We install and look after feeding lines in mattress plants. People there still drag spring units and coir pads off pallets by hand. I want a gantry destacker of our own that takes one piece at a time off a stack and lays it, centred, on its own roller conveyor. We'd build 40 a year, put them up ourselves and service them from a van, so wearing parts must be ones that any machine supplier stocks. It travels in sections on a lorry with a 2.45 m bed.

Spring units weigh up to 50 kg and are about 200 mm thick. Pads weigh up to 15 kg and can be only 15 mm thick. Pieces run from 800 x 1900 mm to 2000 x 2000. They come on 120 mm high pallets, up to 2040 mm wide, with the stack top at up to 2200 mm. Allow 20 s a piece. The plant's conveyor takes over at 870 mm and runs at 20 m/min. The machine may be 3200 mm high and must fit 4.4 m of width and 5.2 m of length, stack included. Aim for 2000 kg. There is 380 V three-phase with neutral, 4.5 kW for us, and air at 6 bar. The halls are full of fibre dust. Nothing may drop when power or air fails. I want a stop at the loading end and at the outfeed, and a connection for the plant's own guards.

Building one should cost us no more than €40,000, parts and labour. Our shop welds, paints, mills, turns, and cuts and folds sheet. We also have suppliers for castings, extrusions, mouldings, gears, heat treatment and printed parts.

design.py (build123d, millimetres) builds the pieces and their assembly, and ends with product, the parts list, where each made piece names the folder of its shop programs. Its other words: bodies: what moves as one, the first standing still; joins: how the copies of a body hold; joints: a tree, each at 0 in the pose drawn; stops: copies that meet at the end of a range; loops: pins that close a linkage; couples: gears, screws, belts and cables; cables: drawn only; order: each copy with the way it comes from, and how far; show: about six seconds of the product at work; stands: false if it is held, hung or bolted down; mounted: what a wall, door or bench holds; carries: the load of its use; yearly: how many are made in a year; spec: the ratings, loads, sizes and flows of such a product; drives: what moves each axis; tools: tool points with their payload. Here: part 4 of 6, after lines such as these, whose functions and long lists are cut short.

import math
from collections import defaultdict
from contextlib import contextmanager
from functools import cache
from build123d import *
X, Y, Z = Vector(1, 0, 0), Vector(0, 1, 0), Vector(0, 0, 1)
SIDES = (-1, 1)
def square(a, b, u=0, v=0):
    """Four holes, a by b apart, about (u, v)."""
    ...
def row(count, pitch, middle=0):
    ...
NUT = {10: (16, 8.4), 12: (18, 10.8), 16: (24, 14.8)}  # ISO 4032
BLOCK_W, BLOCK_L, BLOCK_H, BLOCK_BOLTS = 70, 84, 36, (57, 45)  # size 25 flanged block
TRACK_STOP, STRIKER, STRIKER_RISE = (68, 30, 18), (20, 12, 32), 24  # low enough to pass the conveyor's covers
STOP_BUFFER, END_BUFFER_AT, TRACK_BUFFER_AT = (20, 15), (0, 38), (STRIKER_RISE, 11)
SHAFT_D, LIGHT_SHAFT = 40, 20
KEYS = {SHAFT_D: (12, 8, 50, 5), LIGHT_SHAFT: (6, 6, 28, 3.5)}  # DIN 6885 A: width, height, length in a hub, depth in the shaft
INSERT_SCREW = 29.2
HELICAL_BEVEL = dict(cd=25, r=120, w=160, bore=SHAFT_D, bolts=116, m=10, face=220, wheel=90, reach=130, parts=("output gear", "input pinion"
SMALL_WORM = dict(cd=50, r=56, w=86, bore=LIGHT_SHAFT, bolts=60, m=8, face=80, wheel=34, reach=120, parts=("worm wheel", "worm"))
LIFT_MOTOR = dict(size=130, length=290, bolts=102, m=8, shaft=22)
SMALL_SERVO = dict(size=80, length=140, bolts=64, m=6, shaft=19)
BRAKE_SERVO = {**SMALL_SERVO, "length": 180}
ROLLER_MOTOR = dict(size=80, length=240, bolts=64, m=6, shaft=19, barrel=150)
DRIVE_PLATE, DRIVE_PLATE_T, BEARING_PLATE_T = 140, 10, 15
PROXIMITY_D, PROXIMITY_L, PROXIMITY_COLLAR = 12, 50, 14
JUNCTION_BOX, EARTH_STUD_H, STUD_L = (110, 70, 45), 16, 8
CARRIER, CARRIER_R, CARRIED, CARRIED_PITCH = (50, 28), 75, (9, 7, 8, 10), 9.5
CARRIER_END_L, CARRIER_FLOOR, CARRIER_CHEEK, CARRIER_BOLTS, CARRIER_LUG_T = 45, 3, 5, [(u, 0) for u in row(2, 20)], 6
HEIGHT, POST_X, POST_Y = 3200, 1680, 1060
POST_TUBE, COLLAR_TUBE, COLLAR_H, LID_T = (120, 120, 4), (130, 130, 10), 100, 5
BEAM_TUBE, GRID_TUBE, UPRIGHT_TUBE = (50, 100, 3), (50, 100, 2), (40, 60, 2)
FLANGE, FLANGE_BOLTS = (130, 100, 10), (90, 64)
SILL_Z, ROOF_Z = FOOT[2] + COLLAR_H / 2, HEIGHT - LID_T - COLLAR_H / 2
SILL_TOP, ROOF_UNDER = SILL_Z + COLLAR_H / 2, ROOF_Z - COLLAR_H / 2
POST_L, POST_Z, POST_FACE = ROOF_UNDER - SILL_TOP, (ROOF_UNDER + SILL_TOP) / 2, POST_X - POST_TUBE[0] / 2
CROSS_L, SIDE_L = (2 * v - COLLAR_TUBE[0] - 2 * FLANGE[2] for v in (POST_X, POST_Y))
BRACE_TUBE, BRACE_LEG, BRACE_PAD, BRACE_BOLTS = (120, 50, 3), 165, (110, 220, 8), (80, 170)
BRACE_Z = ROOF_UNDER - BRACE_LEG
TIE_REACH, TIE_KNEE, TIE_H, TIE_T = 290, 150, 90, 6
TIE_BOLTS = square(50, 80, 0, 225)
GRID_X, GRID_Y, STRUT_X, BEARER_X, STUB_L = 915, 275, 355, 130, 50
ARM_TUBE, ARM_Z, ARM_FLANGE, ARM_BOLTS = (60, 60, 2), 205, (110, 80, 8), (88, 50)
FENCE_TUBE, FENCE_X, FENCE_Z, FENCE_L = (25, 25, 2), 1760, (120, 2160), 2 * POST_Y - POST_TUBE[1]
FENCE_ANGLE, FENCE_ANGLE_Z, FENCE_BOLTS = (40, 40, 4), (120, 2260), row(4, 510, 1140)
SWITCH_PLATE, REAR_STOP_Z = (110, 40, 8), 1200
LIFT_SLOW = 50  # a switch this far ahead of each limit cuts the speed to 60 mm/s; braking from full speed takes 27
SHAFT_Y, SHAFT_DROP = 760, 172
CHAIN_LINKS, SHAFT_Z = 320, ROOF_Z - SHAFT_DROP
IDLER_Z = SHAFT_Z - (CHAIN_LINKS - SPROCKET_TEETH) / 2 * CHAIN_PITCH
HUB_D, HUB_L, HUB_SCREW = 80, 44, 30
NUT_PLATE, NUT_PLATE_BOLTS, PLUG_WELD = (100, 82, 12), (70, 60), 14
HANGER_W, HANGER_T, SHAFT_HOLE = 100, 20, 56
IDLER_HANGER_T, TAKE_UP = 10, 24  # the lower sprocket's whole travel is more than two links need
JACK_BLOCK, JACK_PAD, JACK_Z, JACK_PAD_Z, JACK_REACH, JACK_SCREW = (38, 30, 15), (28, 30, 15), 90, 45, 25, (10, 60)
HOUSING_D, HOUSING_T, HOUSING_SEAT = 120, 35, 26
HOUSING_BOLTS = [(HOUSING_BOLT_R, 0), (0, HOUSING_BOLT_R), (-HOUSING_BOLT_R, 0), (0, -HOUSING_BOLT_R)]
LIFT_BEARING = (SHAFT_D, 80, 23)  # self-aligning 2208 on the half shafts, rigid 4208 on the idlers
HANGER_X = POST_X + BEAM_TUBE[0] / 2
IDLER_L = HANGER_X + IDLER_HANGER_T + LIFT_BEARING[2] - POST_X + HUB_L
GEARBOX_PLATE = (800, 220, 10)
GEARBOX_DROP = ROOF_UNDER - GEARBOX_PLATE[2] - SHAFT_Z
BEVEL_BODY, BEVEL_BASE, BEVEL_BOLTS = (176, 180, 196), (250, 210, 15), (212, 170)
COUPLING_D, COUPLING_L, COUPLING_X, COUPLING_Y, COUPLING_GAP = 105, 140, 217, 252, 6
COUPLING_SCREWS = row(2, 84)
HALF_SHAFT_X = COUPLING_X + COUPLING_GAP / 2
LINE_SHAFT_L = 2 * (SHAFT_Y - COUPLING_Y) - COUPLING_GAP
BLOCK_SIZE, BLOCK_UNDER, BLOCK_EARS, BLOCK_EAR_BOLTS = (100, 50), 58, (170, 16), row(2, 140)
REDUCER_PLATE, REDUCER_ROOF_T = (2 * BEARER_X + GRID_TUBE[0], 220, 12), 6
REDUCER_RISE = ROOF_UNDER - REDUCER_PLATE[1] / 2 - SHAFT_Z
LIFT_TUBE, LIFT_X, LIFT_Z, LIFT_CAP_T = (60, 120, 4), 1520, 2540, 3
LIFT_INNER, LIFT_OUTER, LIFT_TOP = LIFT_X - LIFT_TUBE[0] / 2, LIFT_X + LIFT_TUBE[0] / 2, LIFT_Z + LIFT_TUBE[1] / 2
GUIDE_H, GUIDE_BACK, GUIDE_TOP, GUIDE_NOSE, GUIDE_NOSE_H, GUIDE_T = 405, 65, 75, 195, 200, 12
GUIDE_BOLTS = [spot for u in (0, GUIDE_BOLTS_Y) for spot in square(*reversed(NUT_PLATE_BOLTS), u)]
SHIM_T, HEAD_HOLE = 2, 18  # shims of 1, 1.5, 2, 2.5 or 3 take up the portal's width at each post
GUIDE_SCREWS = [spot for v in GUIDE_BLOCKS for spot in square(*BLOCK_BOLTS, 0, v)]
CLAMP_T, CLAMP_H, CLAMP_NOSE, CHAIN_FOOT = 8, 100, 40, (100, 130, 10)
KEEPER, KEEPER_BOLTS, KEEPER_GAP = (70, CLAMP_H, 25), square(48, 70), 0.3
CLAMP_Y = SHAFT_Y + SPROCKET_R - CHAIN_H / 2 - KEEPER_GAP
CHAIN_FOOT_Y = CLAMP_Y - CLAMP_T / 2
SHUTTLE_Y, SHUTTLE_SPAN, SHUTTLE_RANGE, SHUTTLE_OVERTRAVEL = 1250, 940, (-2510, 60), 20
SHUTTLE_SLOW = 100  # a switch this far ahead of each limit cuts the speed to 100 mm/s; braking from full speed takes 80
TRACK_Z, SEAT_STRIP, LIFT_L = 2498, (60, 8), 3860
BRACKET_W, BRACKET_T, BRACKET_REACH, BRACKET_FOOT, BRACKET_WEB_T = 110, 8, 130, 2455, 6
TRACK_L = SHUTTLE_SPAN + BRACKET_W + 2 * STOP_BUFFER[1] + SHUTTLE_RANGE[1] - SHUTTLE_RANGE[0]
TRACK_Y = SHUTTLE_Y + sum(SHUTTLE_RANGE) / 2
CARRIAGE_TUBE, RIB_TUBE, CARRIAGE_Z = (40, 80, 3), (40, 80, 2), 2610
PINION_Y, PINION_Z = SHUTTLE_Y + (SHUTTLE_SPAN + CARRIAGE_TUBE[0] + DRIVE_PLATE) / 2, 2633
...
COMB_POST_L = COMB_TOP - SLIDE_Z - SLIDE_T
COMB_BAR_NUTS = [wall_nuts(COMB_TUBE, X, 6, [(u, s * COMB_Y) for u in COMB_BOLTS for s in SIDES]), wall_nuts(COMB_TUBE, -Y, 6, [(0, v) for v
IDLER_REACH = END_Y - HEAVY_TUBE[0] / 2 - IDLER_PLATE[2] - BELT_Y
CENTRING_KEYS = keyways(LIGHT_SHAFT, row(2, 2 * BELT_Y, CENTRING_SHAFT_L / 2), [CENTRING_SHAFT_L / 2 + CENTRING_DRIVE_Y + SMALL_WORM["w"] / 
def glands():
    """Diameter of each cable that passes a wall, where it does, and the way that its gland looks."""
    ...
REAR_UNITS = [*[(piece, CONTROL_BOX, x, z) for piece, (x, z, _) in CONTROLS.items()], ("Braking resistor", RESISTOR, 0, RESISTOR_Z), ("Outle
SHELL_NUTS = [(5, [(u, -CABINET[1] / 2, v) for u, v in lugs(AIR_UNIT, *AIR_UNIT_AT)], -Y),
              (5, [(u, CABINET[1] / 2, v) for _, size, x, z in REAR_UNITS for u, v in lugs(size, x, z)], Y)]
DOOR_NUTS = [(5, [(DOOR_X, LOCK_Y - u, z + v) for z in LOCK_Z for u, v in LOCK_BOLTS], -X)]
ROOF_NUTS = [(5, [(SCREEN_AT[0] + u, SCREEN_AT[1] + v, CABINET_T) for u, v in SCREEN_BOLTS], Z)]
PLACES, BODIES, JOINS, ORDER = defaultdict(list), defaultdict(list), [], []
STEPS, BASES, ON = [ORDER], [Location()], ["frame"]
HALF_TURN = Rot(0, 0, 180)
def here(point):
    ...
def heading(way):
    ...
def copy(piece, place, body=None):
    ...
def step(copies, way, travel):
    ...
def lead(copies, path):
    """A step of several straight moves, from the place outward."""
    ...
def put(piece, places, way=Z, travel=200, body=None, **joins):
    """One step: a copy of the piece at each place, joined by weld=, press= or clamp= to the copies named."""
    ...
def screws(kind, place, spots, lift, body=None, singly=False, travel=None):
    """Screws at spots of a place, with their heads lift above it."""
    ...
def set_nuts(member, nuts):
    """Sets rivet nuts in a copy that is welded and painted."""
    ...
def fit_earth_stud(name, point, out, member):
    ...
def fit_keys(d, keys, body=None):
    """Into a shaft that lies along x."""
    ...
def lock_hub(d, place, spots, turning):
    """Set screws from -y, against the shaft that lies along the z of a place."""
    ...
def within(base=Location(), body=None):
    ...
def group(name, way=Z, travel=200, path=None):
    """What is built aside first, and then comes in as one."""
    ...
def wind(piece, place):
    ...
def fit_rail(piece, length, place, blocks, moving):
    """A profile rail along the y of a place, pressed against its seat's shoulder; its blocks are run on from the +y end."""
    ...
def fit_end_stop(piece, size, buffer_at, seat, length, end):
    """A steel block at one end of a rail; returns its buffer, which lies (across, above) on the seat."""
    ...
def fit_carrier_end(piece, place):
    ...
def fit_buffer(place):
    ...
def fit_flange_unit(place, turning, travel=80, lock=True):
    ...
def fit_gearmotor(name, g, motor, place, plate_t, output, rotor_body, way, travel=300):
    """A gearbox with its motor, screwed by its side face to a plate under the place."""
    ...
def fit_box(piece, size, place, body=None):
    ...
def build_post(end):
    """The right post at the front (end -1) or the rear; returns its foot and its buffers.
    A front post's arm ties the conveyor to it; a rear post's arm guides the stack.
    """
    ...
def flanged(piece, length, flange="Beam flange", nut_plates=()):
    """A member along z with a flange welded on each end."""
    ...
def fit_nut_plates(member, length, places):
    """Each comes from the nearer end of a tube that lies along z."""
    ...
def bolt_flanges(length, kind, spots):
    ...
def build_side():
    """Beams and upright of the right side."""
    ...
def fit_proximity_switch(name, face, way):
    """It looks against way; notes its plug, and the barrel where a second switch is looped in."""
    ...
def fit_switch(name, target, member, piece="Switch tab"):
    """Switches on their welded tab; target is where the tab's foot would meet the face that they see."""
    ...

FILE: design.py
def build_upright_fittings(upright):
    """The left upright carries the lift's limit and slow-down switches, and the duct with the energy chain's fixed end."""
    for name, s, limit in zip(("low", "high"), SIDES, LIFT_SWITCH_Z):
        for z in (limit, limit - s * LIFT_SLOW):
            fit_switch(name, pose((LIFT_OUTER + SWITCH_CAM[2] - POST_X, -UPRIGHT_TUBE[1] / 2, z - POST_Z), -Z), upright)
    _, duct = [put("Cable duct", pose((0, UPRIGHT_TUBE[1] / 2, z - POST_Z)), Y, weld=upright) for z in row(2, DUCT_L, sum(DUCT_Z) / 2)]
    lug = pose((0, UPRIGHT_TUBE[1] / 2 + DUCT[2], DUCT_END_Z - POST_Z), Y)
    put("Carrier lug", lug, Y, weld=duct)
    fit_carrier_end("Lift carrier end", lug * Pos(0, 0, CARRIER_LUG_T))


def build_outrigger(beam):
    """Under the left side beam, clear of the shuttle's energy chain; the swing arm's plate hangs from it."""
    with within(BASES[-1].inverse() * pose(SWING_AT, -Y)):
        half, top = OUTRIGGER_TUBE[0] / 2, ROOF_UNDER - SWING_AT[2]
        outrigger = put("Outrigger", pose(((PIVOT_PLATE - OUTRIGGER_L) / 2, top - half, -PIVOT_BACK - half), X), -Y, weld=beam)
        put("Swing pivot", (0, 0, -PIVOT_BACK), weld=outrigger)


def build_cross_beam():
    """The front beam with its knee braces."""
    pad_x = POST_FACE - BRACE_PAD[2]
    with within(Pos(0, -POST_Y, 0)):
        with group("cross beam", -Y, 300):
            with within(pose((0, 0, ROOF_Z), X)):
                beam = flanged("Cross beam", CROSS_L)
            for s in SIDES:
                down = Vector(s, 0, -1).normalized()
                place = Location(Plane((s * (pad_x - BRACE_LEG / 2), 0, ROOF_UNDER - BRACE_LEG / 2), x_dir=(-s, 0, -1), z_dir=down))
                brace = put("Knee brace", place, -Z, weld=beam)
                put("Brace pad", pose((s * pad_x, 0, BRACE_Z), X * s), X * s, weld=brace)
            set_nuts(beam, CROSS_BEAM_NUTS)
        with within(pose((0, 0, ROOF_Z), X)):
            bolt_flanges(CROSS_L, "Screw M10x20", square(*FLANGE_BOLTS))
        for s in SIDES:
            screws("Screw M8x20", pose((s * pad_x, 0, BRACE_Z), X * -s), square(*BRACE_BOLTS), 0, travel=300)


def build_corner_ties():
    for k, (sx, sy) in enumerate(((1, 1), (-1, 1), (-1, -1), (1, -1))):
        with within(Pos(sx * POST_X, sy * POST_Y, ROOF_Z) * Rot(0, 0, 90 * k)):
            with group("corner tie"):
                put("Corner web", pose(), Vector(-1, -1, 0).normalized(), weld=put("Corner tie", pose()))
            face = BEAM_TUBE[0] / 2
            screws("Screw M8x20", pose((-face, 0, 0), -X), [(v, u) for u, v in TIE_BOLTS], TIE_T)
            screws("Screw M8x20", pose((0, -face, 0), -Y), [(-v, u) for u, v in TIE_BOLTS], TIE_T)


def build_roof_grid():
    rail_l, half = 2 * (POST_Y - FLANGE[2]) - BEAM_TUBE[0], GRID_TUBE[0] / 2
    with group("roof grid", Z, 400):
        with within(pose((-GRID_X, 0, ROOF_Z), Y)):
            left = flanged("Grid rail", rail_l)
        bars = put("Grid bar", [pose((0, y, ROOF_Z), X) for y in (-SHAFT_Y, -GRID_Y, GRID_Y, SHAFT_Y)], weld=left)
        right = put("Grid rail", pose((GRID_X, 0, ROOF_Z), Y), X, weld=bars)
        for s in SIDES:
            put("Beam flange", pose((GRID_X, s * rail_l / 2, ROOF_Z), Y * s), Y * s, weld=right)
        bearers = put("Reducer bearer", [pose((s * BEARER_X, 0, ROOF_Z), Y) for s in SIDES], weld=bars[1:3])
        put("Reducer roof", (0, 0, ROOF_UNDER + 8), weld=bearers)
        put("Reducer plate", pose((0, -HELICAL_BEVEL["w"] / 2, SHAFT_Z + REDUCER_RISE), -Y), -Z, weld=bearers)
        for s, (inner, outer) in zip(SIDES, (bars[1::-1], bars[2:])):
            put("Grid strut", [pose((x, s * (SHAFT_Y + GRID_Y) / 2, ROOF_Z), Y) for x in row(3, STRUT_X)], weld=[inner, outer])
            put("Grid stub", [pose((x, s * (SHAFT_Y + half + STUB_L / 2), ROOF_Z), Y) for x in row(2, 2 * STRUT_X)], weld=outer)
            plate = put("Gearbox plate", (0, s * SHAFT_Y, ROOF_UNDER - GEARBOX_PLATE[2]), -Z, weld=outer)
            put("Grid gusset", pose((0, s * (SHAFT_Y + half), ROOF_UNDER), X * s), weld=[outer, plate])
    for s in SIDES:
        with within(pose((s * GRID_X, 0, ROOF_Z), Y)):
            bolt_flanges(rail_l, "Screw M10x25", square(*FLANGE_BOLTS))


def fit_bearing(place, size, name, housing, turning, way, travel=60):
    """Presses a bearing into its housing, and returns the inner ring.

    The h6 shafting is a light drive fit in that ring, and goes in with retaining compound; it is drawn size on size.
    """
    outer, inner = copy(f"{name} outer ring", place), copy(f"{name} inner ring", place, turning)
    step([outer, inner], way, travel)
    JOINS.append([outer, housing, "press"])
    return inner


def fit_coupling(place, way, turning):
    put("Coupling", place, way, COUPLING_L + 10, turning)


def fit_hanger(place, turning, shaft=None):
    """A hanger plate with its bearing housing, on the z of a place; without a shaft it brings an idler shaft and a jack screw."""
    t, drop, bearing = (HANGER_T, SHAFT_DROP, "Lift bearing") if shaft else (IDLER_HANGER_T, IDLER_Z - SILL_Z, "Idler bearing")
    pad = IDLER_Z - JACK_PAD_Z
    with within(place):
        if shaft:
            put("Hanger plate", pose(), Z, 80)
        else:
            with group("idler hanger", Z, 80):
                put("Jack pad", pose((0, pad, t + JACK_PAD[0] / 2), -Y, Z), weld=put("Idler hanger", pose()))
            lead([copy("Hex screw M{}x{}".format(*JACK_SCREW), pose((0, pad - JACK_PAD[2] - JACK_SCREW[1], JACK_REACH), -Y))], [Y * -JACK_SCREW[1], Z * 200])
        screws(f"Screw M10x{t + 15}", pose(), square(*NUT_PLATE_BOLTS, 0, drop), t)
        with within(Pos(0, 0, t)):
            with group("bearing housing", Z, 60 if shaft else IDLER_L + 20):
                inner = fit_bearing(pose(), LIFT_BEARING, bearing, put("Bearing housing", pose()), turning, -Z)
                JOINS.append([inner, shaft or put("Idler shaft", pose((0, 0, LIFT_BEARING[2]), Y, -Z), -Z, 60, turning), "press"])
            screws("Screw M8x40" if shaft else "Screw M8x35", pose(), HOUSING_BOLTS, HOUSING_SEAT)


def build_lift_drive():
    """Helical-bevel gearbox in the middle, line shaft, and a T gearbox with two half shafts at each end."""
    place = pose((0, -HELICAL_BEVEL["w"] / 2, SHAFT_Z), Y)
    fit_gearmotor("Lift", HELICAL_BEVEL, LIFT_MOTOR, place, REDUCER_PLATE[2], "line shaft", "lift rotor", -Y)
    with within(pose((0, -LINE_SHAFT_L / 2, SHAFT_Z), Z, Y), "line shaft"), group("line shaft", -X, LINE_SHAFT_L):
        put("Line shaft", pose())
        fit_keys(SHAFT_D, LINE_SHAFT_KEYS)
    lock_hub(SHAFT_D, place, [collar_screw(HELICAL_BEVEL)], "line shaft")
    for end, base, hand in (("front", Location(), X), ("rear", HALF_TURN, -X)):
        turning = f"{end} shaft"
        with within(base * Pos(0, -SHAFT_Y, SHAFT_Z)):
            inlet = pose((0, COUPLING_Y, 0), Y)
            fit_coupling(inlet, -Y, "line shaft")
            gears = [copy("Bevel output", pose(z=hand), turning), copy("Bevel input", pose(z=Y), "line shaft")]
            step([copy("Bevel gearbox", pose()), *gears], -Y, 600)
            screws("Screw M10x25", pose((0, 0, GEARBOX_DROP), -Z), square(*BEVEL_BOLTS), BEVEL_BASE[2])
            lock_hub(SHAFT_D, inlet, COUPLING_SCREWS, "line shaft")
            CHAIN_DRIVE[end] = dict(gears=gears, corners=[])
            for k, (turn, lie) in enumerate(((Location(), X), (HALF_TURN, -X)), 1):
                with within(turn):
                    build_corner_drive(end, turning, f"{end} idler {k}", lie)


def build_corner_drive(end, turning, idler, lie):
    """Half shaft, sprockets and chain of one corner, along +x from the T gearbox; a connecting link closes the chain."""
    coupling, top = pose((COUPLING_X, 0, 0), X), pose((POST_X, 0, 0), X)
    block = pose((STRUT_X + BLOCK_SIZE[1] / 2, 0, 0), X)
    fit_coupling(coupling, X, turning)
    with group("half shaft", path=[X * 80, Z * -300]):
        shaft = put("Half shaft", (HALF_SHAFT_X, 0, 0), body=turning)
        with group("bearing block", -X, 250):
            inner = fit_bearing(block * Pos(0, 0, -LIFT_BEARING[2]), LIFT_BEARING, "Lift bearing", put("Bearing block", block), turning, X)
        JOINS.append([inner, shaft, "press"])
        fit_keys(SHAFT_D, [(HALF_SHAFT_X + u, long) for u, long in HALF_SHAFT_KEYS], turning)
        sprocket = put("Lift sprocket", top, X, 150, turning)
        lock_hub(SHAFT_D, top, [-HUB_SCREW], turning)
    screws("Screw M10x25", pose((STRUT_X, 0, GEARBOX_DROP), -Z), [(0, v) for v in BLOCK_EAR_BOLTS], BLOCK_EARS[1])
    lock_hub(SHAFT_D, coupling, COUPLING_SCREWS, turning)
    fit_hanger(pose((HANGER_X, 0, 0), X), turning, shaft)
    low = pose((POST_X, 0, IDLER_Z - SHAFT_Z), X, -Y)
    fit_hanger(low * Pos(0, 0, HANGER_X - POST_X), idler)
    wheel = put("Lift sprocket", low, -X, 100, idler)
    lock_hub(SHAFT_D, low, [-HUB_SCREW], idler)
    chain = wind("Lift chain", pose((POST_X, 0, 0), lie, -Z))
    CHAIN_DRIVE[end]["corners"].append(dict(idler=idler, at=here(low.position), sprocket=sprocket, wheel=wheel, chain=chain))


def build_lift_beam(side):
    """Returns the beam's rack, rail seat, guide spacers and chain combs. Eight screws hold each guide plate, on bare steel."""
    inward, face, spacers = X * -side, pose((side * LIFT_OUTER, 0, LIFT_Z), X * side), []
    with group("lift beam", path=[inward * 15, Z * -400, inward * 250, Y * -3200]):
        middle = Vector(side * LIFT_X, TRACK_Y, LIFT_Z)
        beam = put("Right lift beam" if side > 0 else "Left lift beam", pose(middle, Y))
        with within(pose(middle, Y)):
            fit_nut_plates(beam, LIFT_L, [pose((side * (LIFT_TUBE[2] - LIFT_TUBE[0] / 2), 0, v), X * side, Y) for v in LIFT_PLATES])
        for s in SIDES:
            put("Right beam cap" if side > 0 else "Lift beam cap", pose(middle + Y * (s * LIFT_L / 2), Y * s), Y * s, weld=beam)
        strip = pose((side * LIFT_INNER, TRACK_Y, TRACK_Z), inward, -Z)
        for piece in ("Seat strip", "Short seat strip"):
            put(piece, strip, inward, weld=beam)
        if side < 0:
            put("Switch cam", pose((-LIFT_OUTER, UPRIGHT_TUBE[1] / 2 + SWITCH_RISE, LIFT_Z), -X, -Y), -X, weld=beam)
            stands = put("Tray stand", [(-LIFT_X, y, (TRAY_Z + LIFT_TOP) / 2) for y in STANDS], weld=beam)
            shelf = put("Shelf stand", (-LIFT_X, CARRIER_Y, (CARRIER_Z + LIFT_TOP) / 2), weld=beam)
            shelf = put("Carrier shelf", (SHELF_X, CARRIER_Y, CARRIER_Z), weld=shelf)
            fit_earth_stud("lift", (-LIFT_OUTER - 15, CARRIER_Y + 22, CARRIER_Z), -Z, shelf)
            put("Carrier lug", SHELF_LUG, weld=shelf)
            set_nuts(put("Cable tray", pose((-LIFT_X, sum(TRAY_Y) / 2, TRAY_Z), Y), weld=stands), TRAY_NUTS)
        set_nuts(beam, lift_beam_nuts(side))
        seat = strip * Pos(0, 0, SEAT_STRIP[1])
        fit_rail("Shuttle rail", TRACK_L, seat, [side * (TRACK_Y - y) for y in CARRIAGE_Y], "shuttle")
        place = pose((side * LIFT_INNER, RACK_Y, RACK_Z), inward)
        rack = put("Rack", place, inward)
        screws("Screw M6x25", place, [(u, -RACK_BOLT_DROP) for u in RACK_BOLTS], RACK_SEAT)
        for s in SIDES:
            put("Guide plate", pose((side * (LIFT_OUTER + GUIDE_T / 2), s * POST_Y, LIFT_Z), X * s), -inward)
            screws("Screw M10x30", face, [(side * s * (POST_Y + u), v) for u, v in GUIDE_BOLTS], GUIDE_T)
            put("Guide shim", face * Pos(side * s * POST_Y, 0, GUIDE_T), -inward)
            spacers.append(put("Guide spacer", face * Pos(side * s * POST_Y, 0, GUIDE_T + SHIM_T), -inward))
    combs = []
    for s in SIDES:
        screws("Screw M8x35", pose((side * LIFT_OUTER, s * POST_Y, LIFT_Z), inward), GUIDE_SCREWS, 0)
        foot = face * Pos(side * s * CHAIN_FOOT_Y, 0, 0)
        grip = pose((side * POST_X, s * CLAMP_Y, LIFT_Z), Y * -s, -inward)
        with group("chain bracket", Y * -s, 60):
            bracket = put("Chain bracket", grip)
            put("Chain foot", foot, inward, weld=bracket)
            combs.append(put("Chain comb", pose(grip.position, X * -s, Z), Y * s, 30, weld=bracket))
        screws("Screw M10x25", foot, square(*reversed(NUT_PLATE_BOLTS)), CHAIN_FOOT[2])
        put("Chain keeper", grip, Y * s, 40)
        screws("Screw M8x25", grip, KEEPER_BOLTS, CLAMP_T)
    with within(pose((side * LIFT_X, FLAG_Y[side], LIFT_TOP), Y * -side)):
        put("Front flag" if side < 0 else "Rear flag", pose(), Y, 60)
        screws("Screw M6x12", pose(z=Y), [(0, v) for v in FLAG_BOLTS], FLAG_T)
    return dict(rack=rack, seat=seat, spacers=spacers, combs=combs)


def build_left_beam_fittings():
    fit_box("Junction box", JUNCTION_BOX, pose((CARRIER_BOX_X, CARRIER_Y, CARRIER_Z), -Z))
    fit_carrier_end("Lift carrier end", SHELF_LUG * Pos(0, 0, CARRIER_LUG_T))
    for piece, y in zip(("Tray end", "Shuttle carrier end"), TRAY_ENDS):
        fit_carrier_end(piece, Pos(-LIFT_X, y, TRAY_Z + TRAY_T))
    under = LIFT_Z - LIFT_TUBE[1] / 2
    with within(pose((-LIFT_X, HOOK_Y, under - HOOK_BAR[0] / 2), X)):
        put("Sensor hook", pose(), -Y)
        screws("Screw M6x20", pose((0, -HOOK_BAR[0] / 2, 0), -Y), [(u, 0) for u in HOOK_BOLTS], 0)
        put("Photocell", pose((HOOK_LEGS[1] - 15, HOOK_BAR[0] / 2 - 2 * HOOK_R, 0), Y), Y, 30)


def build_swing_arm():
    """Hooked arm on a friction pivot. It is swung up under the roof with a pole, until its latch snaps in under it; only then does its switch
    let lift and shuttle run. The friction only brakes it, and a nut locks the pivot bolt against the plate."""
    t, washer_t = SWING_BAR[0] / 2, FRICTION_WASHER[2]
    with within(pose(SWING_AT, -Y)):
        fit_proximity_switch("stowed", (*STOWED_SWITCH_AT, PROXIMITY_COLLAR - PIVOT_BACK), -Z)
        place = pose((*LATCH_AT, -PIVOT_BACK), -Z, -X)
        latch = [copy("Stow latch", place), copy("Latch bolt", place, "stow latch")]
        step(latch, -Z, 40)
        stop = put("Screw M10x12", (*SWING_STOP_AT, -t - washer_t), Z, 30)
        put("Friction washer", (0, 0, -t - washer_t), Z, 60)
        with within(Rot(0, 0, SWING_LEAN)):
            arm = put("Swing arm", pose((0, -SWING_L, 0), X, Y), Z, 30, "swing arm")
        washer = put("Friction washer", (0, 0, t), Z, 60)
        put("Spring washer", (0, 0, t + washer_t), Z, 60)
        put("Pivot bolt", (0, 0, t + washer_t + SPRING_WASHER[2]), Z, 60)
        put("Nut M12", pose((0, 0, -PIVOT_BACK), -Z), -Z, 30)
        return dict(grip=[washer, arm], stop=[arm, stop], latch=latch, latch_at=here(place.position))


def build_fence():
    """The right fence."""
    half, middle = (FENCE_L - FENCE_TUBE[0]) / 2, sum(FENCE_Z) / 2
    with within(Pos(FENCE_X, 0, 0)):
        with group("fence", X):
            front = put("Fence stile", pose((0, -half, middle), Z, -X))
            rails = put("Fence rail", [pose((0, 0, z), Y) for z in (FENCE_Z[0] + FENCE_TUBE[0] / 2, FENCE_Z[1] - FENCE_TUBE[0] / 2)], X, weld=front)
            rear = put("Fence stile", (0, half, middle), X, weld=rails)
            put("Fence mullion", (0, 0, middle), X, weld=rails)
            put("Fence mesh", pose((FENCE_TUBE[0] / 2, 0, middle), X), X, weld=rails)
            for stile in (front, rear):
                set_nuts(stile, STILE_NUTS)
        for s in SIDES:
            screws("Screw M5x12", pose((0, s * FENCE_L / 2, 0), Y * s), [(0, z) for z in FENCE_BOLTS], FENCE_ANGLE[2])


CHAIN_DRIVE, POSTS, SWITCHES = {}, [], defaultdict(list)
SHELF_LUG = pose((-POST_X, DUCT_LINE_Y - 2 * CARRIER_R - CARRIER[1] / 2 - CARRIER_LUG_T, CARRIER_Z + CARRIER_SHELF[2] + CARRIER_END_L / 2), Y)
for base in (Location(), HALF_TURN):
    with within(base):
        POSTS += [build_post(end) for end in SIDES]
        build_side()
for base in (Location(), HALF_TURN):
    with within(base):
        build_cross_beam()
build_corner_ties()
build_roof_grid()
build_lift_drive()
with within(body="lift"):
    BEAMS = [build_lift_beam(side) for side in SIDES]
    build_left_beam_fittings()


def build_carriage():
    """The shuttle's welded frame with its drive; returns the pinions and the right strikers."""
    front = put("Carriage beam", pose((0, CARRIAGE_Y[0], CARRIAGE_Z), X))
    ribs = put("Carriage rib", [pose((s * x, SHUTTLE_Y, CARRIAGE_Z), Y) for s in SIDES for x in RIB_X], weld=front)
    rear = put("Carriage beam", pose((0, CARRIAGE_Y[1], CARRIAGE_Z), X), Y, weld=ribs)
    for beam, y in zip((front, rear), CARRIAGE_Y):
        put("Carriage pad", [(s * (TRACK_FACE - CARRIAGE_PAD_IN), y, BRACKET_TOP) for s in SIDES], -Z, weld=beam)
    fit_switch("front", pose((-LIFT_INNER - FLAG_INSET[-1], SWITCH_Y[-1] + SWITCH_RISE, LIFT_TOP + 16), -Z), front, "Switch arm")
    for member, ahead in ((ribs[-1], 0), (rear, SHUTTLE_SLOW)):
        fit_switch("rear", pose((LIFT_INNER + FLAG_INSET[1], SWITCH_Y[1] + ahead, CARRIAGE_TOP), Y), member)
    put("Tow arm", pose((TOW_X, CARRIAGE_Y[0], CARRIAGE_TOP), -Y), weld=front)
    put("Valve plate", (VALVE_X, VALVE_Y, CARRIAGE_TOP), weld=front)
    shelf = pose((-(RIB_X[0] + RIB_X[1]) / 2, SHUTTLE_Y, CARRIAGE_TOP))
    fit_earth_stud("shuttle", shelf.position + (SHELF_BOX_X - 100, 22, SHUTTLE_SHELF[2]), Z, put("Shuttle shelf", shelf, weld=ribs[:2]))
    plates = [pose((s * PINION_PLATE_X, PINION_Y, PINION_Z), X * s) for s in SIDES]
    put("Bearing plate", plates, Y, weld=rear)
    drive = pose((SHUTTLE_DRIVE_X, PINION_Y, PINION_Z), X, Y)
    put("Drive plate", drive * Pos(0, 0, -DRIVE_PLATE_T), Y, weld=rear)
    turning, shaft = "pinion shaft", Pos(-PINION_SHAFT_L / 2, PINION_Y, PINION_Z)
    fit_gearmotor("Shuttle", SMALL_WORM, BRAKE_SERVO, drive, DRIVE_PLATE_T, turning, "shuttle rotor", Y)
    with within(shaft, turning), group("pinion shaft", X, PINION_SHAFT_L):
        put("Pinion shaft", pose())
        fit_keys(LIGHT_SHAFT, PINION_SHAFT_KEYS[1:2])
    lock_hub(LIGHT_SHAFT, drive, [collar_screw(SMALL_WORM)], turning)
    for plate in plates:
        fit_flange_unit(plate * Pos(0, 0, BEARING_PLATE_T), turning, 120)
    fit_box("Junction box", JUNCTION_BOX, shelf * Pos(SHELF_BOX_X, 0, SHUTTLE_SHELF[2]))
    fit_box("Valve manifold", VALVES, Pos(VALVE_X, VALVE_Y, CARRIAGE_TOP + VALVE_PLATE[2]))
    fit_carrier_end("Shuttle carrier end", Pos(-LIFT_X, CARRIAGE_Y[0], TOW_TOP))
    strikers = {s: [build_bracket(pose((s * TRACK_FACE, y, BRACKET_TOP), Y * -s), -s * end) for y, end in zip(CARRIAGE_Y, SIDES)] for s in SIDES}
    with within(shaft):
        fit_keys(LIGHT_SHAFT, PINION_SHAFT_KEYS[::2], turning)
    pinions = []
    for s in SIDES:
        place = pose((s * LIFT_INNER, PINION_Y, PINION_Z), X * -s)
        pinions.append(put("Pinion", place, X * s, 80, turning))
        lock_hub(LIGHT_SHAFT, place, [PINION_SCREW], turning)
    return pinions, strikers[1]


def build_bracket(place, end):
    """Its screws are tightened last, once it is screwed to its block. Returns its striker, which meets the buffer above the rail."""
    with within(place):
        with group("carriage bracket", -Y):
            bracket = put("Carriage bracket", pose())
            put("Bracket web", [(-BRACKET_T, -BRACKET_T, v) for v in row(2, BRACKET_W - 3 * BRACKET_WEB_T)], -X, weld=bracket)
            striker = put("Striker", pose((0, TRACK_Z + STRIKER_RISE - BRACKET_TOP, end * (BRACKET_W - STRIKER[1]) / 2), X, Y), X, weld=bracket)
        screws("Screw M8x16", pose((-CARRIAGE_PAD_IN, 0, 0), -Y), CARRIAGE_PAD_BOLTS, BRACKET_T)
    return striker


def slot_face(point, out, along):
    """The place of a nut under the slot that looks out at this point."""
    return Location(Plane(point, x_dir=out.cross(along), z_dir=along))


def build_magnet_bar(piece, place, nut_bar, length, heads):
    """A profile with a nut bar in its lower slot and magnet heads under it."""
    with within(place):
        put(piece, pose(), Y)
        put(nut_bar, slot_face(Y * (-PROFILE_W / 2), -Y, Z), Z, length + 20)
        put("Magnet stem", [pose((0, -(PROFILE_W + STEM_L) / 2, v), Y) for v in heads], -Y, 20)
        put("Magnet", [pose((0, -PROFILE_W / 2 - STEM_L, v), Y) for v in heads], -Y, STEM_L + 20)


def arm_top_nuts(x):
    """Where T-nuts lie in the upper slot of the arm at x."""
    spots = [y + s * (PROFILE_W / 2 + CORNER[0] - 10) for y, s in zip(CARRIAGE_Y, SIDES)]
    if abs(x) in RAM_ARMS:
        spots += row(2, 2 * RAM_Y, SHUTTLE_Y)
    if abs(x) == max(ARM_X):
        spots += [y + v for y in push_plates(1 if x > 0 else -1) for _, v in PUSH_PLATE_BOLTS]
    return spots


def push_plates(side):
    """The cylinder's foot and the guides of a push bar."""
    return [NEEDLE_FRONT[side] - PUSH_PLATE[2] / 2, *PUSH_GUIDES[side]]


def screw_end_bar(middle, end, stations):
    """The heads bear on the profile's core."""
    screws("Screw M8x40", pose(middle, Y * end), [(-end * x, 0) for x in stations], PROFILE_W / 2 - SLOT_DEPTH)


def build_gripper():
    middle = ARM_TOP - PROFILE_W / 2
    for x in sorted(ARM_X):
        with group("gripper arm"):
            build_magnet_bar("Gripper arm", pose((x, SHUTTLE_Y, middle), Y), "Arm nut bar", GRIP_ARM_L, HEAD_Y[1:-1])
            put("T-nut", [slot_face((x, y, ARM_TOP), Z, Y) for y in arm_top_nuts(x)], Y, GRIP_ARM_L)
        if x == min(ARM_X):
            build_end_bar(-1)
        screw_end_bar((0, SHUTTLE_Y + HEAD_Y[0], middle), -1, [x])
    build_end_bar(1)
    screw_end_bar((0, SHUTTLE_Y + HEAD_Y[-1], middle), 1, ARM_X)
    for y, s in zip(CARRIAGE_Y, SIDES):
        face = y + s * PROFILE_W / 2
        with group("gripper beam"):
            put("Gripper beam", pose((0, y, ARM_TOP + GRIP_BEAM_H / 2), X))
            nuts = [slot_face((x, face, ARM_TOP + CORNER_BOLT), Y * s, X) for x in ARM_X] + [slot_face((x, y, CARRIAGE_UNDER), Z, X) for x in GRIP_BOLTS]
            put("T-nut", nuts, X, GRIP_BEAM_L)
        put("Corner bracket", [pose((x, face, ARM_TOP), X * s) for x in ARM_X])
        screws("Screw M6x12", pose((0, face, ARM_TOP + CORNER_BOLT), Y * s), [(x, 0) for x in ARM_X], CORNER_T)
        screws("Screw M6x12", pose((0, face + s * (CORNER[0] - 10), ARM_TOP)), [(x, 0) for x in ARM_X], CORNER_T)


def build_end_bar(end):
    with group("end bar", Y * end):
        build_magnet_bar("Gripper end bar", pose((0, SHUTTLE_Y + end * HEAD_Y[-1], ARM_TOP - PROFILE_W / 2), X * end), "End nut bar", END_BAR_L, ARM_X)


def fit_cylinder(name, place, moving, drawn_in=0):
    return [copy(f"{name} cylinder", place), copy(f"{name} rod", place * Pos(0, 0, drawn_in), moving)]


def fit_bush_block(place, way, travel):
    with within(place), group("bush block", way, travel):
        put("Plain bush", (0, -BUSH_DROP, -BUSH[2] / 2), Z, 30, press=put("Bush block", pose()))


def needle_body(y):
    return ("front" if y < 0 else "rear") + (" needles" if abs(y) == max(NEEDLE_ROWS) else " inner needles")

def build_needle_shaft(y, turning):
    """Along x, in a row that lies y from the gripper's middle; it goes up between the magnets."""
    aside = math.copysign(10, y - min(HEAD_Y, key=lambda head: abs(head - y)))
    with within(Pos(0, y, 0)):
        with group("needle shaft", path=[Y * aside, Z * -200]):
            put("Needle shaft", pose((NEEDLE_SHAFT_X[0], 0, 0), -Z), body=turning)
            for x, piece, face in sorted(NEEDLE_HUBS + [(x, "Bush block", 0) for x in NEEDLE_BUSH_X]):
                travel = NEEDLE_SHAFT_X[1] - x + 30
                if piece == "Bush block":
                    fit_bush_block(pose((x, 0, BUSH_DROP), X), Z, travel)
                    continue
                with within(pose((x, 0, 0), X), turning):
                    length = 20 if piece == "Needle disc" else 12
                    if piece == "Needle disc":
                        put(piece, pose(), Z, travel)
                        put("Needle", Rot(0, 0, NEEDLE_HEEL) * Pos(0, 0, NEEDLE_HUB[1] / 2), Vector(*polar(1, NEEDLE_HEEL)), 40)
                        put("Set screw M4x6", (*polar(NEEDLE_SCREW_R, NEEDLE_HEEL), (NEEDLE_HUB[1] + NEEDLE_D) / 2 + 6), Z, 12)
                    else:
                        with group("needle hub", Z, travel):
                            hub = put("Needle hub", pose())
                            if piece:
                                put(piece, Rot(0, 0, 90 + NEEDLE_SWING) * Pos(0, 0, face), Z * math.copysign(1, face), weld=hub)
                    put(f"Set screw M6x{length}", pose((0, KEYS[LIGHT_SHAFT][3] - LIGHT_SHAFT / 2 - length, NEEDLE_HUB[1] / 2), -Y), -Y, length + 8)
        screws("Screw M6x70", pose((0, 0, BUSH_DROP), -Z), [(x, v) for x in NEEDLE_BUSH_X for v in BUSH_BOLTS], BUSH[1])


def build_needle_unit(side):
    """Two needle shafts and their cylinder, on the left for the front rows and on the right for the rear. The rows sew against each other."""
    pushing = "front needle rod" if side < 0 else "rear needle rod"
    with within(Pos(0, SHUTTLE_Y, NEEDLE_Z) * Rot(0, 0, 90 + 90 * side)):
        for y in SHAFT_ROWS[side]:
            build_needle_shaft(-abs(y), needle_body(y))
    foot, *guides = push_plates(side)
    x, c = side * PUSH_X, NEEDLE_CYLINDER
    for y in guides:
        plate = pose((side * PUSH_PLATE_X, y, ARM_TOP), Z, X * side)
        put("Push plate", plate)
        screws("Screw M6x16", plate, PUSH_PLATE_BOLTS, PUSH_PLATE[2])
        fit_bush_block(pose((x, y, ARM_TOP - BUSH[1]), Y, X), Y, 200)
        screws("Screw M6x70", pose((x, y, ARM_TOP), -Z), [(u, 0) for u in BUSH_BOLTS], BUSH[1])
    plate, front = pose((side * PUSH_PLATE_X, foot, ARM_TOP), Z, X * side), pose((x, NEEDLE_FRONT[side], ARM_TOP + CYLINDER_RISE), Y)
    with group("needle cylinder"):
        put("Cylinder mount", front * Pos(0, 0, -PUSH_PLATE[2]), weld=put("Cylinder foot", plate))
        pair = fit_cylinder("Needle", front, pushing, c["stroke"] - NEEDLE_OUT[side])
        step(pair, Y, NEEDLE_ROD_L + 20)
        screws("Screw M6x20", front * Rot(180, 0, 0), square(c["bolts"], c["bolts"]), PUSH_PLATE[2])
    screws("Screw M6x16", plate, PUSH_PLATE_BOLTS, PUSH_PLATE[2])
    with within(body=pushing):
        bar = put("Push bar", pose((x, LINK_Y[side], PUSH_Z), Y), -Y, PUSH_L)
        put("Lever pin", [pose((x + side * LEVER_PIN_L / 2, y, PUSH_Z), X * -side) for y in PIN_Y[side]], X * side, 60, press=bar)
        stud = put("Set screw M8x40", pose((x, LINK_Y[side] + EXTENSION_L - 20, ARM_TOP + CYLINDER_RISE), -Y), -Y, 50)
        put("Rod extension", pose((x, LINK_Y[side], ARM_TOP + CYLINDER_RISE), Y), -Y, 60, glue=stud)  # screwed on with threadlocker
        link = pose((x, LINK_Y[side], PUSH_Z + LINK_SPAN / 2), -Y)
        put("Push link", link, -Y)
        screws("Screw M8x35", link, [(0, v) for v in row(2, LINK_SPAN)], LINK_T)
    return pair


def build_stripper():
    """Returns one of its four cylinders. Floating joints keep the frame's bending off their rods."""
    c, beams = STRIP_CYLINDER, row(2, 2 * RAM_Y)
    for x, y in square(sum(RAM_ARMS), 2 * RAM_Y, 0, SHUTTLE_Y):
        with within(pose((x, y, ARM_TOP), Z, X * math.copysign(1, x))):
            with group("stripper cylinder", Z, RAM_OUT + 20):
                put("Ram plate", pose())
                pair = fit_cylinder("Stripper", Pos(RAM_OFFSET, 0, RAM_PLATE[2]), "stripper")
                step(pair, Z, RAM_OUT + 20)
                screws("Screw M8x35", pose(z=-Z), square(c["bolts"], c["bolts"], RAM_OFFSET), 0)
            screws("Screw M6x30", pose(), [(u, 0) for u in row(2, HEAD_PITCH)], RAM_PLATE[2])
            put("Floating joint", (RAM_OFFSET, 0, RAM_PLATE[2] - RAM_OUT), -Z, 60, "stripper")
    with within(Pos(0, SHUTTLE_Y, STRIPPER_Z), "stripper"):
        with group("stripper frame", -Z):
            put("Stripper end bar", pose((0, -STRIPPER_Y, 0), -X))
            put("Stripper bar", [pose((x, 0, 0), Y) for x in STRIPPER_X])
            screw_end_bar((0, -STRIPPER_Y, 0), -1, STRIPPER_X)
            for y in beams:
                put("T-nut", [slot_face((x, y, PROFILE_W / 2), Z, Y) for x in STRIPPER_X], Y, STRIPPER_Y - y + T_NUT_L)
            put("Stripper end bar", pose((0, STRIPPER_Y, 0), X))
            screw_end_bar((0, STRIPPER_Y, 0), 1, STRIPPER_X)
            put("Stripper beam", [pose((0, y, (PROFILE_W + STRIPPER_BEAM[1]) / 2), X) for y in beams])
            screws("Screw M6x10", pose((0, 0, PROFILE_W / 2)), [(x, y) for x in STRIPPER_X for y in beams], STRIPPER_BEAM[2], travel=60)
        screws("Screw M10x16", pose((0, 0, STRIPPER_TOP - STRIPPER_Z), -Z), square(2 * RAM_X, 2 * RAM_Y), STRIPPER_BEAM[2], travel=80)
    return pair


with within(body="shuttle"):
    with group("shuttle", path=[Z * 22, Y * 2200]):
        with group("gripper"):
            build_gripper()
            put("Photocell", pose((STACK_SENSOR_X, SHUTTLE_Y, ARM_UNDER), -Z), -Z, 30)
            NEEDLE_RAMS = [build_needle_unit(side) for side in SIDES]
            STRIPPER_RAM = build_stripper()
        with group("carriage"):
            PINIONS, STRIKERS = build_carriage()
        put("Screw M6x10", [(x, y, CARRIAGE_UNDER + CARRIAGE_TUBE[2]) for x in GRIP_BOLTS for y in CARRIAGE_Y], Z, CARRIAGE_TUBE[1] + 20)
    for s in SIDES:
        screws("Screw M8x20", pose((s * TRACK_FACE, 0, TRACK_Z), X * -s), [(-s * u, v) for y in CARRIAGE_Y for u, v in square(*reversed(BLOCK_BOLTS), y)], BRACKET_T)
with within(body="lift"):
    TRACK_BUFFERS = [[fit_end_stop("Track stop", TRACK_STOP, TRACK_BUFFER_AT, beam["seat"], TRACK_L, -side * s) for s in SIDES] for side, beam in zip(SIDES, BEAMS)]


def build_conveyor_frame():
    """Welded from the base up."""
    spine = put("Base spine", pose((0, 0, BASE_Z), Y))
    ends = put("Base end", [pose((0, s * END_Y, BASE_Z), X) for s in SIDES], weld=spine)
    legs, tops, bars, nutted = {}, {}, {}, []
    for s in SIDES:
        middle = s * (SIDE_INNER - HALF_SPAN / 2)
        bars[s] = put("Base bar", pose((middle, MID_Y, MID_BAR_Z), X), weld=spine)
        tie = put("Tie bar", pose((middle, TIE_Y, ARM_Z), X), weld=spine)
        base = put("Base rail", pose((s * SIDE_X, 0, BASE_Z), Y * -s), X * s, weld=[*ends, bars[s], tie])
        nutted.append((base, BASE_RAIL_NUTS))
        put("Foot pad", [(s * SIDE_X, e * LEVELLER_Y, BASE_UNDER - FOOT_PAD[2]) for e in SIDES], -Z, weld=base)
        legs[s] = put("Conveyor leg", [(s * SIDE_X, y, (LEG_TOP + BASE_TOP) / 2) for y in LEG_STATIONS], weld=base)
        tops[s] = [put(piece, pose((s * SIDE_X, sum(LEG_STATIONS[k:k + 2]) / 2, TOP_Z), Y), weld=legs[s][k:k + 2]) for k, piece in enumerate(("Front top rail", "Rear top rail"))]
    top_ends, tracks = [], []
    for k, e in enumerate(SIDES):
        struts = put("End strut", [(s * STRUT_PLACE, e * END_Y, (TOP_UNDER + BASE_TOP) / 2) for s in SIDES], weld=ends[k])
        top_ends.append(put("Top end", pose((0, e * END_Y, TOP_Z), X), weld=struts + [legs[s][-k] for s in SIDES]))
        tracks.append(put("Track beam", pose((0, e * COMB_Y, TRACK_BEAM_Z), X), weld=[tops[s][k] for s in SIDES]))
        put("Comb seat", pose((0, e * COMB_Y, TRACK_BEAM_TOP), Z, Y), weld=tracks[-1])
        put("Bearing plate", pose((PULLEY_X, e * CONVEYOR_HALF_L, PULLEY_Z), Y * e), Y * e, weld=top_ends[-1])
        if e < 0:
            put("Bearing plate", STEADY, Y, weld=tracks[-1])
            put("Switch plate", PULL_PLATE, Y, weld=struts[1])
            for s in SIDES:
                put("Rope eye", (s * (SIDE_INNER - ROPE_EYE[0] / 2), PULL_Y, PULL_Z - ROPE_EYE[2] / 2), X * -s, weld=legs[s][0])
        put("Idler plate", pose((IDLER_X, e * (END_Y - HEAVY_TUBE[0] / 2), PULLEY_Z), Y * -e), Y * -e, 40, weld=top_ends[-1])
        nutted.append((top_ends[-1], TOP_END_NUTS))
    posts = []
    for s in SIDES:
        strut = put("Mid strut", (s * STRUT_PLACE, MID_Y, (TRACK_BEAM_UNDER + MID_BAR_Z + STRUT_TUBE[1] / 2) / 2), weld=bars[s])
        runner = put("Deck runner", pose((s * STRUT_PLACE, 0, TRACK_BEAM_Z), Y), weld=[strut, *tracks])
        posts.append(put("Deck leg", [(s * STRUT_PLACE, y, (DECK_Z - BEARER_TUBE[1] + TRACK_BEAM_TOP) / 2) for y in BEARER_Y], weld=runner))
    for y, pair in zip(BEARER_Y, zip(*posts)):
        nutted.append((put("Deck bearer", pose((0, y, DECK_Z - BEARER_TUBE[1] / 2), X), weld=pair), BEARER_NUTS))
    put("Drive plate", CENTRING_DRIVE * Pos(0, 0, -DRIVE_PLATE_T), -X, weld=tops[1][1])
    put("Roller drive plate", pose((ROLLER_DRIVE_X - ROLLER_PLATE_T, ROLLER_Y[-1], ROLLER_DRIVE_Z), X), -Z, 60, weld=[tracks[1], top_ends[1]])
    for s in SIDES:
        put("Side rail", pose(z=Y * -s), weld=legs[s])
        for y in PANEL_LOCKS:
            put("Panel boss", pose((s * CONVEYOR_HALF_W, y, PANEL_LOCK_Z), X * s), X * s, weld=tops[s][y > MID_Y])
    fit_earth_stud("conveyor", (CONVEYOR_EARTH_X, CONVEYOR_HALF_L, BASE_Z), Y, ends[1])
    for member, nuts in nutted:
        set_nuts(member, nuts)
    for x, y in square(2 * SIDE_X, 2 * LEVELLER_Y):
        with group("levelling foot", -Z, 80):
            FEET.append(put("Levelling foot", (x, y, 0)))
            put("Nut M16", (x, y, BASE_UNDER - FOOT_PAD[2] - NUT[16][1]), Z, 100)


def build_centring_drive():
    """One shaft with a pulley at each end, each between two bearings; returns (idler's joint, pulley, idler) for the front and the rear."""
    turning, places = "centring shaft", [pose((PULLEY_X, e * BELT_Y, PULLEY_Z), Y * e) for e in SIDES]
    fit_gearmotor("Centring", SMALL_WORM, SMALL_SERVO, CENTRING_DRIVE, DRIVE_PLATE_T, turning, "centring rotor", -Y, 150)
    pulleys = put("Belt pulley", places, Z, 150, turning)
    steady = STEADY * Pos(0, 0, BEARING_PLATE_T)
    fit_flange_unit(steady, turning, lock=False)
    with within(pose((PULLEY_X, -CENTRING_SHAFT_L / 2, PULLEY_Z), Z, Y), turning):
        with group("centring shaft", X, CENTRING_SHAFT_L):
            put("Centring shaft", pose())
            fit_keys(LIGHT_SHAFT, CENTRING_KEYS[1:])
        fit_keys(LIGHT_SHAFT, CENTRING_KEYS[:1])
        STEPS[-1][-1]["aside"] = {pulleys[0]: heading(X * (PULLEY_W + PULLEY_HUB + 1))}
    lock_hub(LIGHT_SHAFT, steady, [INSERT_SCREW], turning)
    lock_hub(LIGHT_SHAFT, CENTRING_DRIVE, [collar_screw(SMALL_WORM)], turning)
    loops = []
    for e, pulley, name in zip(SIDES, pulleys, ("front belt idler", "rear belt idler")):
        lock_hub(LIGHT_SHAFT, places[e > 0], [PULLEY_SCREW], turning)
        fit_flange_unit(pose((PULLEY_X, e * (CONVEYOR_HALF_L + BEARING_PLATE_T), PULLEY_Z), Y * e), turning)
        place = pose((IDLER_X, e * BELT_Y, PULLEY_Z), Y * e)
        idler = copy("Belt idler", place, name)
        step([idler, copy("Idler sleeve", place)], Z, 150)
        screws("Screw M10x30", place, [(0, 0)], IDLER_REACH + IDLER_PLATE[2], travel=80)
        loops.append((name, pulley, idler))
    return loops


def build_comb_slides():
    """The left comb is clamped to the belts' upper strands, the right one to the lower."""
    found = {s: dict(blocks=[], buffers=[], clamps=[]) for s in SIDES}
    for e in SIDES:
        for s, moving in COMBS.items():
            seat = pose((s * COMB_RAIL_X, e * COMB_Y, COMB_RAIL_Z), Z, Y * -s)
            found[s]["blocks"] = fit_rail("Comb rail", COMB_RAIL_L, seat, [v - COMB_RAIL_X for v in COMB_BLOCKS], moving)
        buffers = [fit_buffer(pose((x, e * COMB_Y, COMB_RAIL_Z), Z, Y)) for x in row(3, 2 * COMB_RAIL_X)]
        for s, moving in COMBS.items():
            found[s]["buffers"] = [buffers[1 + s], buffers[1]]
            with within(body=moving):
                x, y = s * BELT_CLAMP_X, e * BELT_Y
                strand = PULLEY_Z + PULLEY_R if s < 0 else PULLEY_Z - PULLEY_R - BELT_T
                with group("comb slide"):
                    slide_plate = put("Comb slide", pose((0, 0, SLIDE_Z + SLIDE_T / 2), Z * (s * e), X * s))
                    carrier = slide_plate
                    put("Comb post", pose((s * COMB_POST_X, e * COMB_Y, COMB_TOP - COMB_POST_L / 2), Z, X * s), weld=slide_plate)
                    if s > 0:
                        carrier = put("Belt hanger", pose((x, y, SLIDE_Z - HANGER_TUBE[1] / 2), X), -Z, weld=slide_plate)
                    put("Belt block", (x, y, strand + BELT_T + TOOTHED_PLATE[2] * (s > 0)), -Z, weld=carrier)
                screws("Screw M8x25", pose((0, e * COMB_Y, SLIDE_Z)), [spot for v in COMB_BLOCKS for spot in square(*reversed(BLOCK_BOLTS), s * v)], SLIDE_T)
                found[s]["clamps"].append(pose((x, y, strand), -Z))
    return found


def fit_belts(found):
    """A toothed plate lies on the inner side of each clamped strand; returns the belts."""
    found[1]["plates"] = put("Toothed plate", [place * Pos(0, 0, -BELT_T) * Rot(180, 0, 0) for place in found[1]["clamps"]], -Z, 40, COMBS[1])
    belts = [wind("Centring belt", pose((IDLER_X, e * BELT_Y, PULLEY_Z), -Y)) for e in SIDES]
    found[-1]["plates"] = put("Toothed plate", found[-1]["clamps"], -Z, 30, COMBS[-1])
    put("Belt clamp", found[1]["clamps"], -Z, 40, COMBS[1])
    for s, kind, t in ((-1, "Screw M8x30", TOOTHED_PLATE[2]), (1, "Screw M8x40", BELT_CLAMP_T)):
        for place in found[s]["clamps"]:
            screws(kind, place, BELT_CLAMP_BOLTS, t, COMBS[s])
    return belts


def build_roller(k, y):
    """Returns the roller's sprocket head. The tube is swaged onto the head's knurl; it is drawn plain and tight."""
    turning = f"roller {k + 1}"
    with within(Pos(0, y, ROLLER_Z)):
        with group("roller"):
            tube = put("Roller tube", pose(z=X), body=turning)
            if y in RIBBED:
                put("Ribbed sleeve", pose(z=X), X, ROLLER_L, turning, press=tube)
            ends = []
            for s, piece, how in ((1, "Roller cup", "glue"), (-1, "Roller head", "crimp")):
                with within(pose((s * ROLLER_L / 2, 0, 0), X * s)):
                    with group("roller end", Z, 60):
                        ends.append(put(piece, pose(), body=turning))
                        seat = Pos(0, 0, -CUP_SEAT - ROLLER_BEARING[2])
                        outer, inner = copy("Roller bearing outer ring", seat, turning), copy("Roller bearing inner ring", seat)
                        step([outer, inner], -Z, 40)
                        put("Roller pin", pose((0, 0, PIN_L - CUP_SEAT), -Z), Z, 120, press=inner)
                    JOINS.extend([[outer, ends[-1], "press"], [ends[-1], tube, how]])
        for s in SIDES:
            screws("Button screw M10x16", pose((s * CONVEYOR_HALF_W, 0, 0), X * s), [(0, 0)], 0)
    return ends[-1]


def build_roller_drive():
    place = pose((ROLLER_DRIVE_X, ROLLER_Y[-1], ROLLER_DRIVE_Z), X, -Y)
    hub, turning = pose((-LINK_PLANES[0], ROLLER_Y[-1], ROLLER_DRIVE_Z), -X, Y), "roller drive"
    fit_gearmotor("Roller", SMALL_WORM, ROLLER_MOTOR, place, ROLLER_PLATE_T, turning, "roller rotor", X)
    sprocket = put("Motor sprocket", hub, -Y, 100, turning)
    with within(pose((1 - SIDE_INNER, ROLLER_Y[-1], ROLLER_DRIVE_Z), -Z), turning), group("drive shaft", X, ROLLER_STUB_L + 10):
        put("Roller drive shaft", pose())
        fit_keys(LIGHT_SHAFT, ROLLER_STUB_KEYS)
    lock_hub(LIGHT_SHAFT, place, [collar_screw(SMALL_WORM)], turning)
    lock_hub(LIGHT_SHAFT, hub, [SPROCKET_SCREW], turning)
    return sprocket


def build_comb_bar():
    """The right comb's bar."""
    stations = ROLLER_Y[1:-1]
    with within(Pos(COMB_X, 0, 0)):
        with group("comb bar"):
            bar = put("Comb bar", pose((0, 0, COMB_Z), -Y))
            for e in SIDES:
                put("Comb cap", pose((0, e * COMB_L / 2, COMB_Z), Y * e), Y * e, weld=bar)
            put("Guide pin", [(0, y, GUIDE_PIN_Z) for y in stations], -Z, weld=bar)
            set_nuts(bar, COMB_BAR_NUTS)
            put("Comb pad", [pose((0, -v, COMB_UNDER), -Z) for v in COMB_PAD_Y], -Z, 30)
            put("Roller spacer", [(0, y, GUIDE_ROLLER_Z + GUIDE_ROLLER[1]) for y in stations], -Z, 130)
            put("Guide roller", [(0, y, GUIDE_ROLLER_Z) for y in stations], -Z, 130)
            put("End screw", [pose((0, y, GUIDE_PIN_Z), -Z) for y in stations], -Z, 30)
        screws("Screw M6x12", pose((COMB_TUBE[0] / 2, 0, COMB_Z), X), [(e * COMB_Y, v) for e in SIDES for v in COMB_BOLTS], COMB_POST[2], travel=50)


def build_covers(side):
    name = "Left" if side < 0 else "Right"
    face = pose((side * (CONVEYOR_HALF_W + PANEL_DEPTH), 0, sum(PANEL_Z) / 2), X * side)
    with group("side panel", path=[X * (side * 45), Z * 100, Y * -2400]), within(face):
        put("Panel rib", pose((0, PANEL_RIB_Z - sum(PANEL_Z) / 2, -PANEL_T - PANEL_RIB[0] / 2), X, Z), -Z, weld=put(f"{name} panel", pose()))
    screws("Button screw M6x12", face, [(u, PANEL_LOCK_Z - sum(PANEL_Z) / 2) for u in PANEL_LOCKS], 0)
    with within(pose(z=Y * -side)):
        with group("edge cover", Y):
            cover = put(f"{name} cover", pose())
            for e in SIDES:
                put(f"{name} cover end", (0, 0, e * (COVER_L + COVER_T) / 2), Z * e, weld=cover)
        screws("Button screw M5x8", pose((COVER_SCREW_X, SIDE_RAIL_TOP, 0), Y), [(0, v) for v in COVER_SCREWS], COVER_T)


COMBS, FEET = {-1: "left comb", 1: "right comb"}, []
CENTRING_DRIVE = pose((PULLEY_X, CENTRING_DRIVE_Y, PULLEY_Z), Y)
STEADY = pose((PULLEY_X, HEAVY_TUBE[0] / 2 - COMB_Y, PULLEY_Z), Y)
PULL_PLATE = pose((STRUT_PLACE, STRUT_TUBE[1] / 2 - END_Y, PULL_Z), Y)
SHEET_ON_FLOOR = put("Floor sheet", (0, FLOOR_SHEET_Y, 0), -Y, 2000)
RECEIVER = put("Air receiver", TANK_AT, Z, 300)
with within(Pos(0, CONVEYOR_Y, 0)), group("conveyor", path=[Z * 420, Y * -2000]):
    build_conveyor_frame()
    put("Photocell", pose((EXIT_SENSOR_X, -END_Y, TOP_FACE), Z, Y), Z, 30)
    fit_box("Pull switch", PULL_SWITCH, PULL_PLATE * Pos(0, 0, SWITCH_PLATE[2]))
    BELT_LOOPS = build_centring_drive()
    COMB_PARTS = build_comb_slides()
    BELTS = fit_belts(COMB_PARTS)
    MOTOR_SPROCKET = build_roller_drive()
    HEADS = [build_roller(k, y) for k, y in enumerate(ROLLER_Y)]
    LINKS = [wind("Link chain", pose((-LINK_PLANES[1 - k % 2], y, ROLLER_Z), X)) for k, y in enumerate(ROLLER_Y[:-1])]
    DRIVE_CHAIN = wind("Drive chain", pose((-LINK_PLANES[0], ROLLER_Y[-1], ROLLER_Z), X, -Z))
    put("Deck", pose(z=X))
    screws("Button screw M5x10", pose((0, 0, DECK_Z)), [(u, v) for u in DECK_SCREWS for v in BEARER_Y], DECK_T)
    for base, moving in ((HALF_TURN, "left comb"), (Location(), "right comb")):
        with within(base, moving):
            build_comb_bar()
for side in SIDES:
    screws("Screw M6x20", pose((side * (CONVEYOR_HALF_W + ARM_FLANGE[2]), -POST_Y, ARM_Z), X * side), square(*ARM_BOLTS), 0)
    with within(Pos(0, CONVEYOR_Y, 0)):
        build_covers(side)
SWING = build_swing_arm()
REAR_STOP = pose((POST_X, POST_Y + POST_TUBE[1] / 2 + SWITCH_PLATE[2], REAR_STOP_Z), Y)
fit_box("Stop button", CONTROL_BOX, REAR_STOP)
ANCHORED = [put("Side cover", pose((sum(SIDE_COVER_X) / 2, sum(SIDE_COVER_Y) / 2, 0), -Y)), put("Bay cover", pose((sum(BAY_COVER_X) / 2, sum(BAY_COVER_Y) / 2, 0), -X)),
            *put("Pallet stop", [pose((x, STACK_Y - STACK[1] / 2, 0), -X) for x in PALLET_STOP_X])]
for base in (Location(), HALF_TURN):
    with within(base):
        build_fence()


def build_cabinet():
    u, v, t = CABINET[0] / 2, CABINET[1] / 2, CABINET_T
    floor = put("Cabinet floor", pose())
    shell = put("Cabinet shell", pose(), weld=floor)
    roof = pose((0, 0, CABINET[2] - t))
    lid = put("Cabinet roof", roof, weld=shell)
    for member, z in ((floor, t + CABINET_LIP / 2), (lid, CABINET[2] - t - CABINET_LIP / 2)):
        put("Cabinet lip", pose((t - u, 0, z), -X), -X, weld=member)
    pins = put("Hinge pin", [(*HINGE_AT, z) for z in HINGE_Z], Y, 40, weld=shell)
    put("Panel boss", [pose((u - t, y, MOUNTING_Z + z), -X) for y, z in MOUNTING_BOLTS], -X, 60, weld=shell)
    fit_earth_stud("cabinet", (MOUNTING_X - 20, FLOOR_EARTH_Y, t), Z, floor)
    set_nuts(shell, SHELL_NUTS)
    set_nuts(lid, ROOF_NUTS)
    put("Fan", pose((FAN_AT[0], t - v, FAN_AT[1]), Y), Y, 60)
    screws("Button screw M4x10", pose((FAN_AT[0], -v, FAN_AT[1]), -Y), FAN_BOLTS, 0)
    plate = pose((MOUNTING_X + MOUNTING_PLATE[2], 0, MOUNTING_Z), -X)
    put("Mounting plate", plate, -X, 450)
    screws("Screw M6x16", plate, MOUNTING_BOLTS, MOUNTING_PLATE[2])
    for piece, (_, size, _, places) in SWITCHGEAR.items():
        for y, z in places:
            fit_box(piece, size, pose((MOUNTING_X, y, z), -X))
    screen = roof * Pos(*SCREEN_AT, t)
    put("Touch screen", screen, Z, 60)
    screws("Button screw M5x10", screen, SCREEN_BOLTS, SCREEN_BEZEL[2])
    for d, mouth, out in glands():
        put(f"Cable gland {d}", pose(mouth, out), out, 20, press=shell)
    for piece, size, x, z in REAR_UNITS:
        fit_box(piece, size, pose((x, v, z), Y))
    fit_box("Air service unit", AIR_UNIT, pose((AIR_UNIT_AT[0], -v, AIR_UNIT_AT[1]), -Y))
    return floor, pins

def build_door():
    """It lifts off its hinges; returns their sockets, and the two parts of each lock."""
    inside, locks = DOOR_X + CABINET_T, []
    with group("cabinet door", path=[Z * 32, X * -80]):
        door = put("Cabinet door", pose())
        sockets = put("Hinge socket", [(*HINGE_AT, z) for z in HINGE_Z], Y, 40, weld=door)
        fit_earth_stud("door", (inside, DOOR_EARTH_Y, STRIP_Z), X, door)
        set_nuts(door, DOOR_NUTS)
        put("Door gasket", pose((inside, 0, CABINET[2] / 2), X), X, 40, glue=door)
    for k, z in enumerate(LOCK_Z, 1):
        place = pose((DOOR_X, LOCK_Y, z), -X)
        locks.append([copy("Door lock", place), copy("Lock cam", place, f"door lock {k}")])
        lead(locks[-1], [Y * 25, X * -40])
        screws("Button screw M5x10", place, LOCK_BOLTS, 4)
    return sockets, locks


with within(Pos(CABINET_AT)), group("cabinet", -X, 500):
    CABINET_FOOT, HINGE_PINS = build_cabinet()
    with within(body="cabinet door"):
        HINGE_SOCKETS, LOCKS = build_door()
PALLET = put("Pallet", (0, STACK_Y, 0), Y, 2200)
put("Stack", (0, STACK_Y, PALLET_H), Y, 2200, rests=PALLET)
put("Spring unit", (0, STACK_Y, STACK_TOP - UNIT_H), Y, 2200, "spring unit")

# ---- Materials, bought parts, joints and drives
STEEL, SHEET, ALU, PROFILE, SHAFTING = "mild steel S235", "steel DC01", "aluminium 6061-T6", "aluminium 6063-T6", "hardened shaft steel"
GREY, YELLOW, RED, PALE, SILVER, BLACK = "#5c5c5c paint", "#d9b211 paint", "#c0201e paint", "#d2d2d0 paint", "#9c9fae paint", "#1c1c1c paint"
PIECES, JOINTS, COUPLES, STOPS, LOOPS, DRIVES, MOUNTED = {}, [], [], [], [], [], []


def made(material, finish, *names):
    PIECES.update({n: {"folder": n.lower().replace(" ", "_"), "material": material, "finish": finish} for n in names})
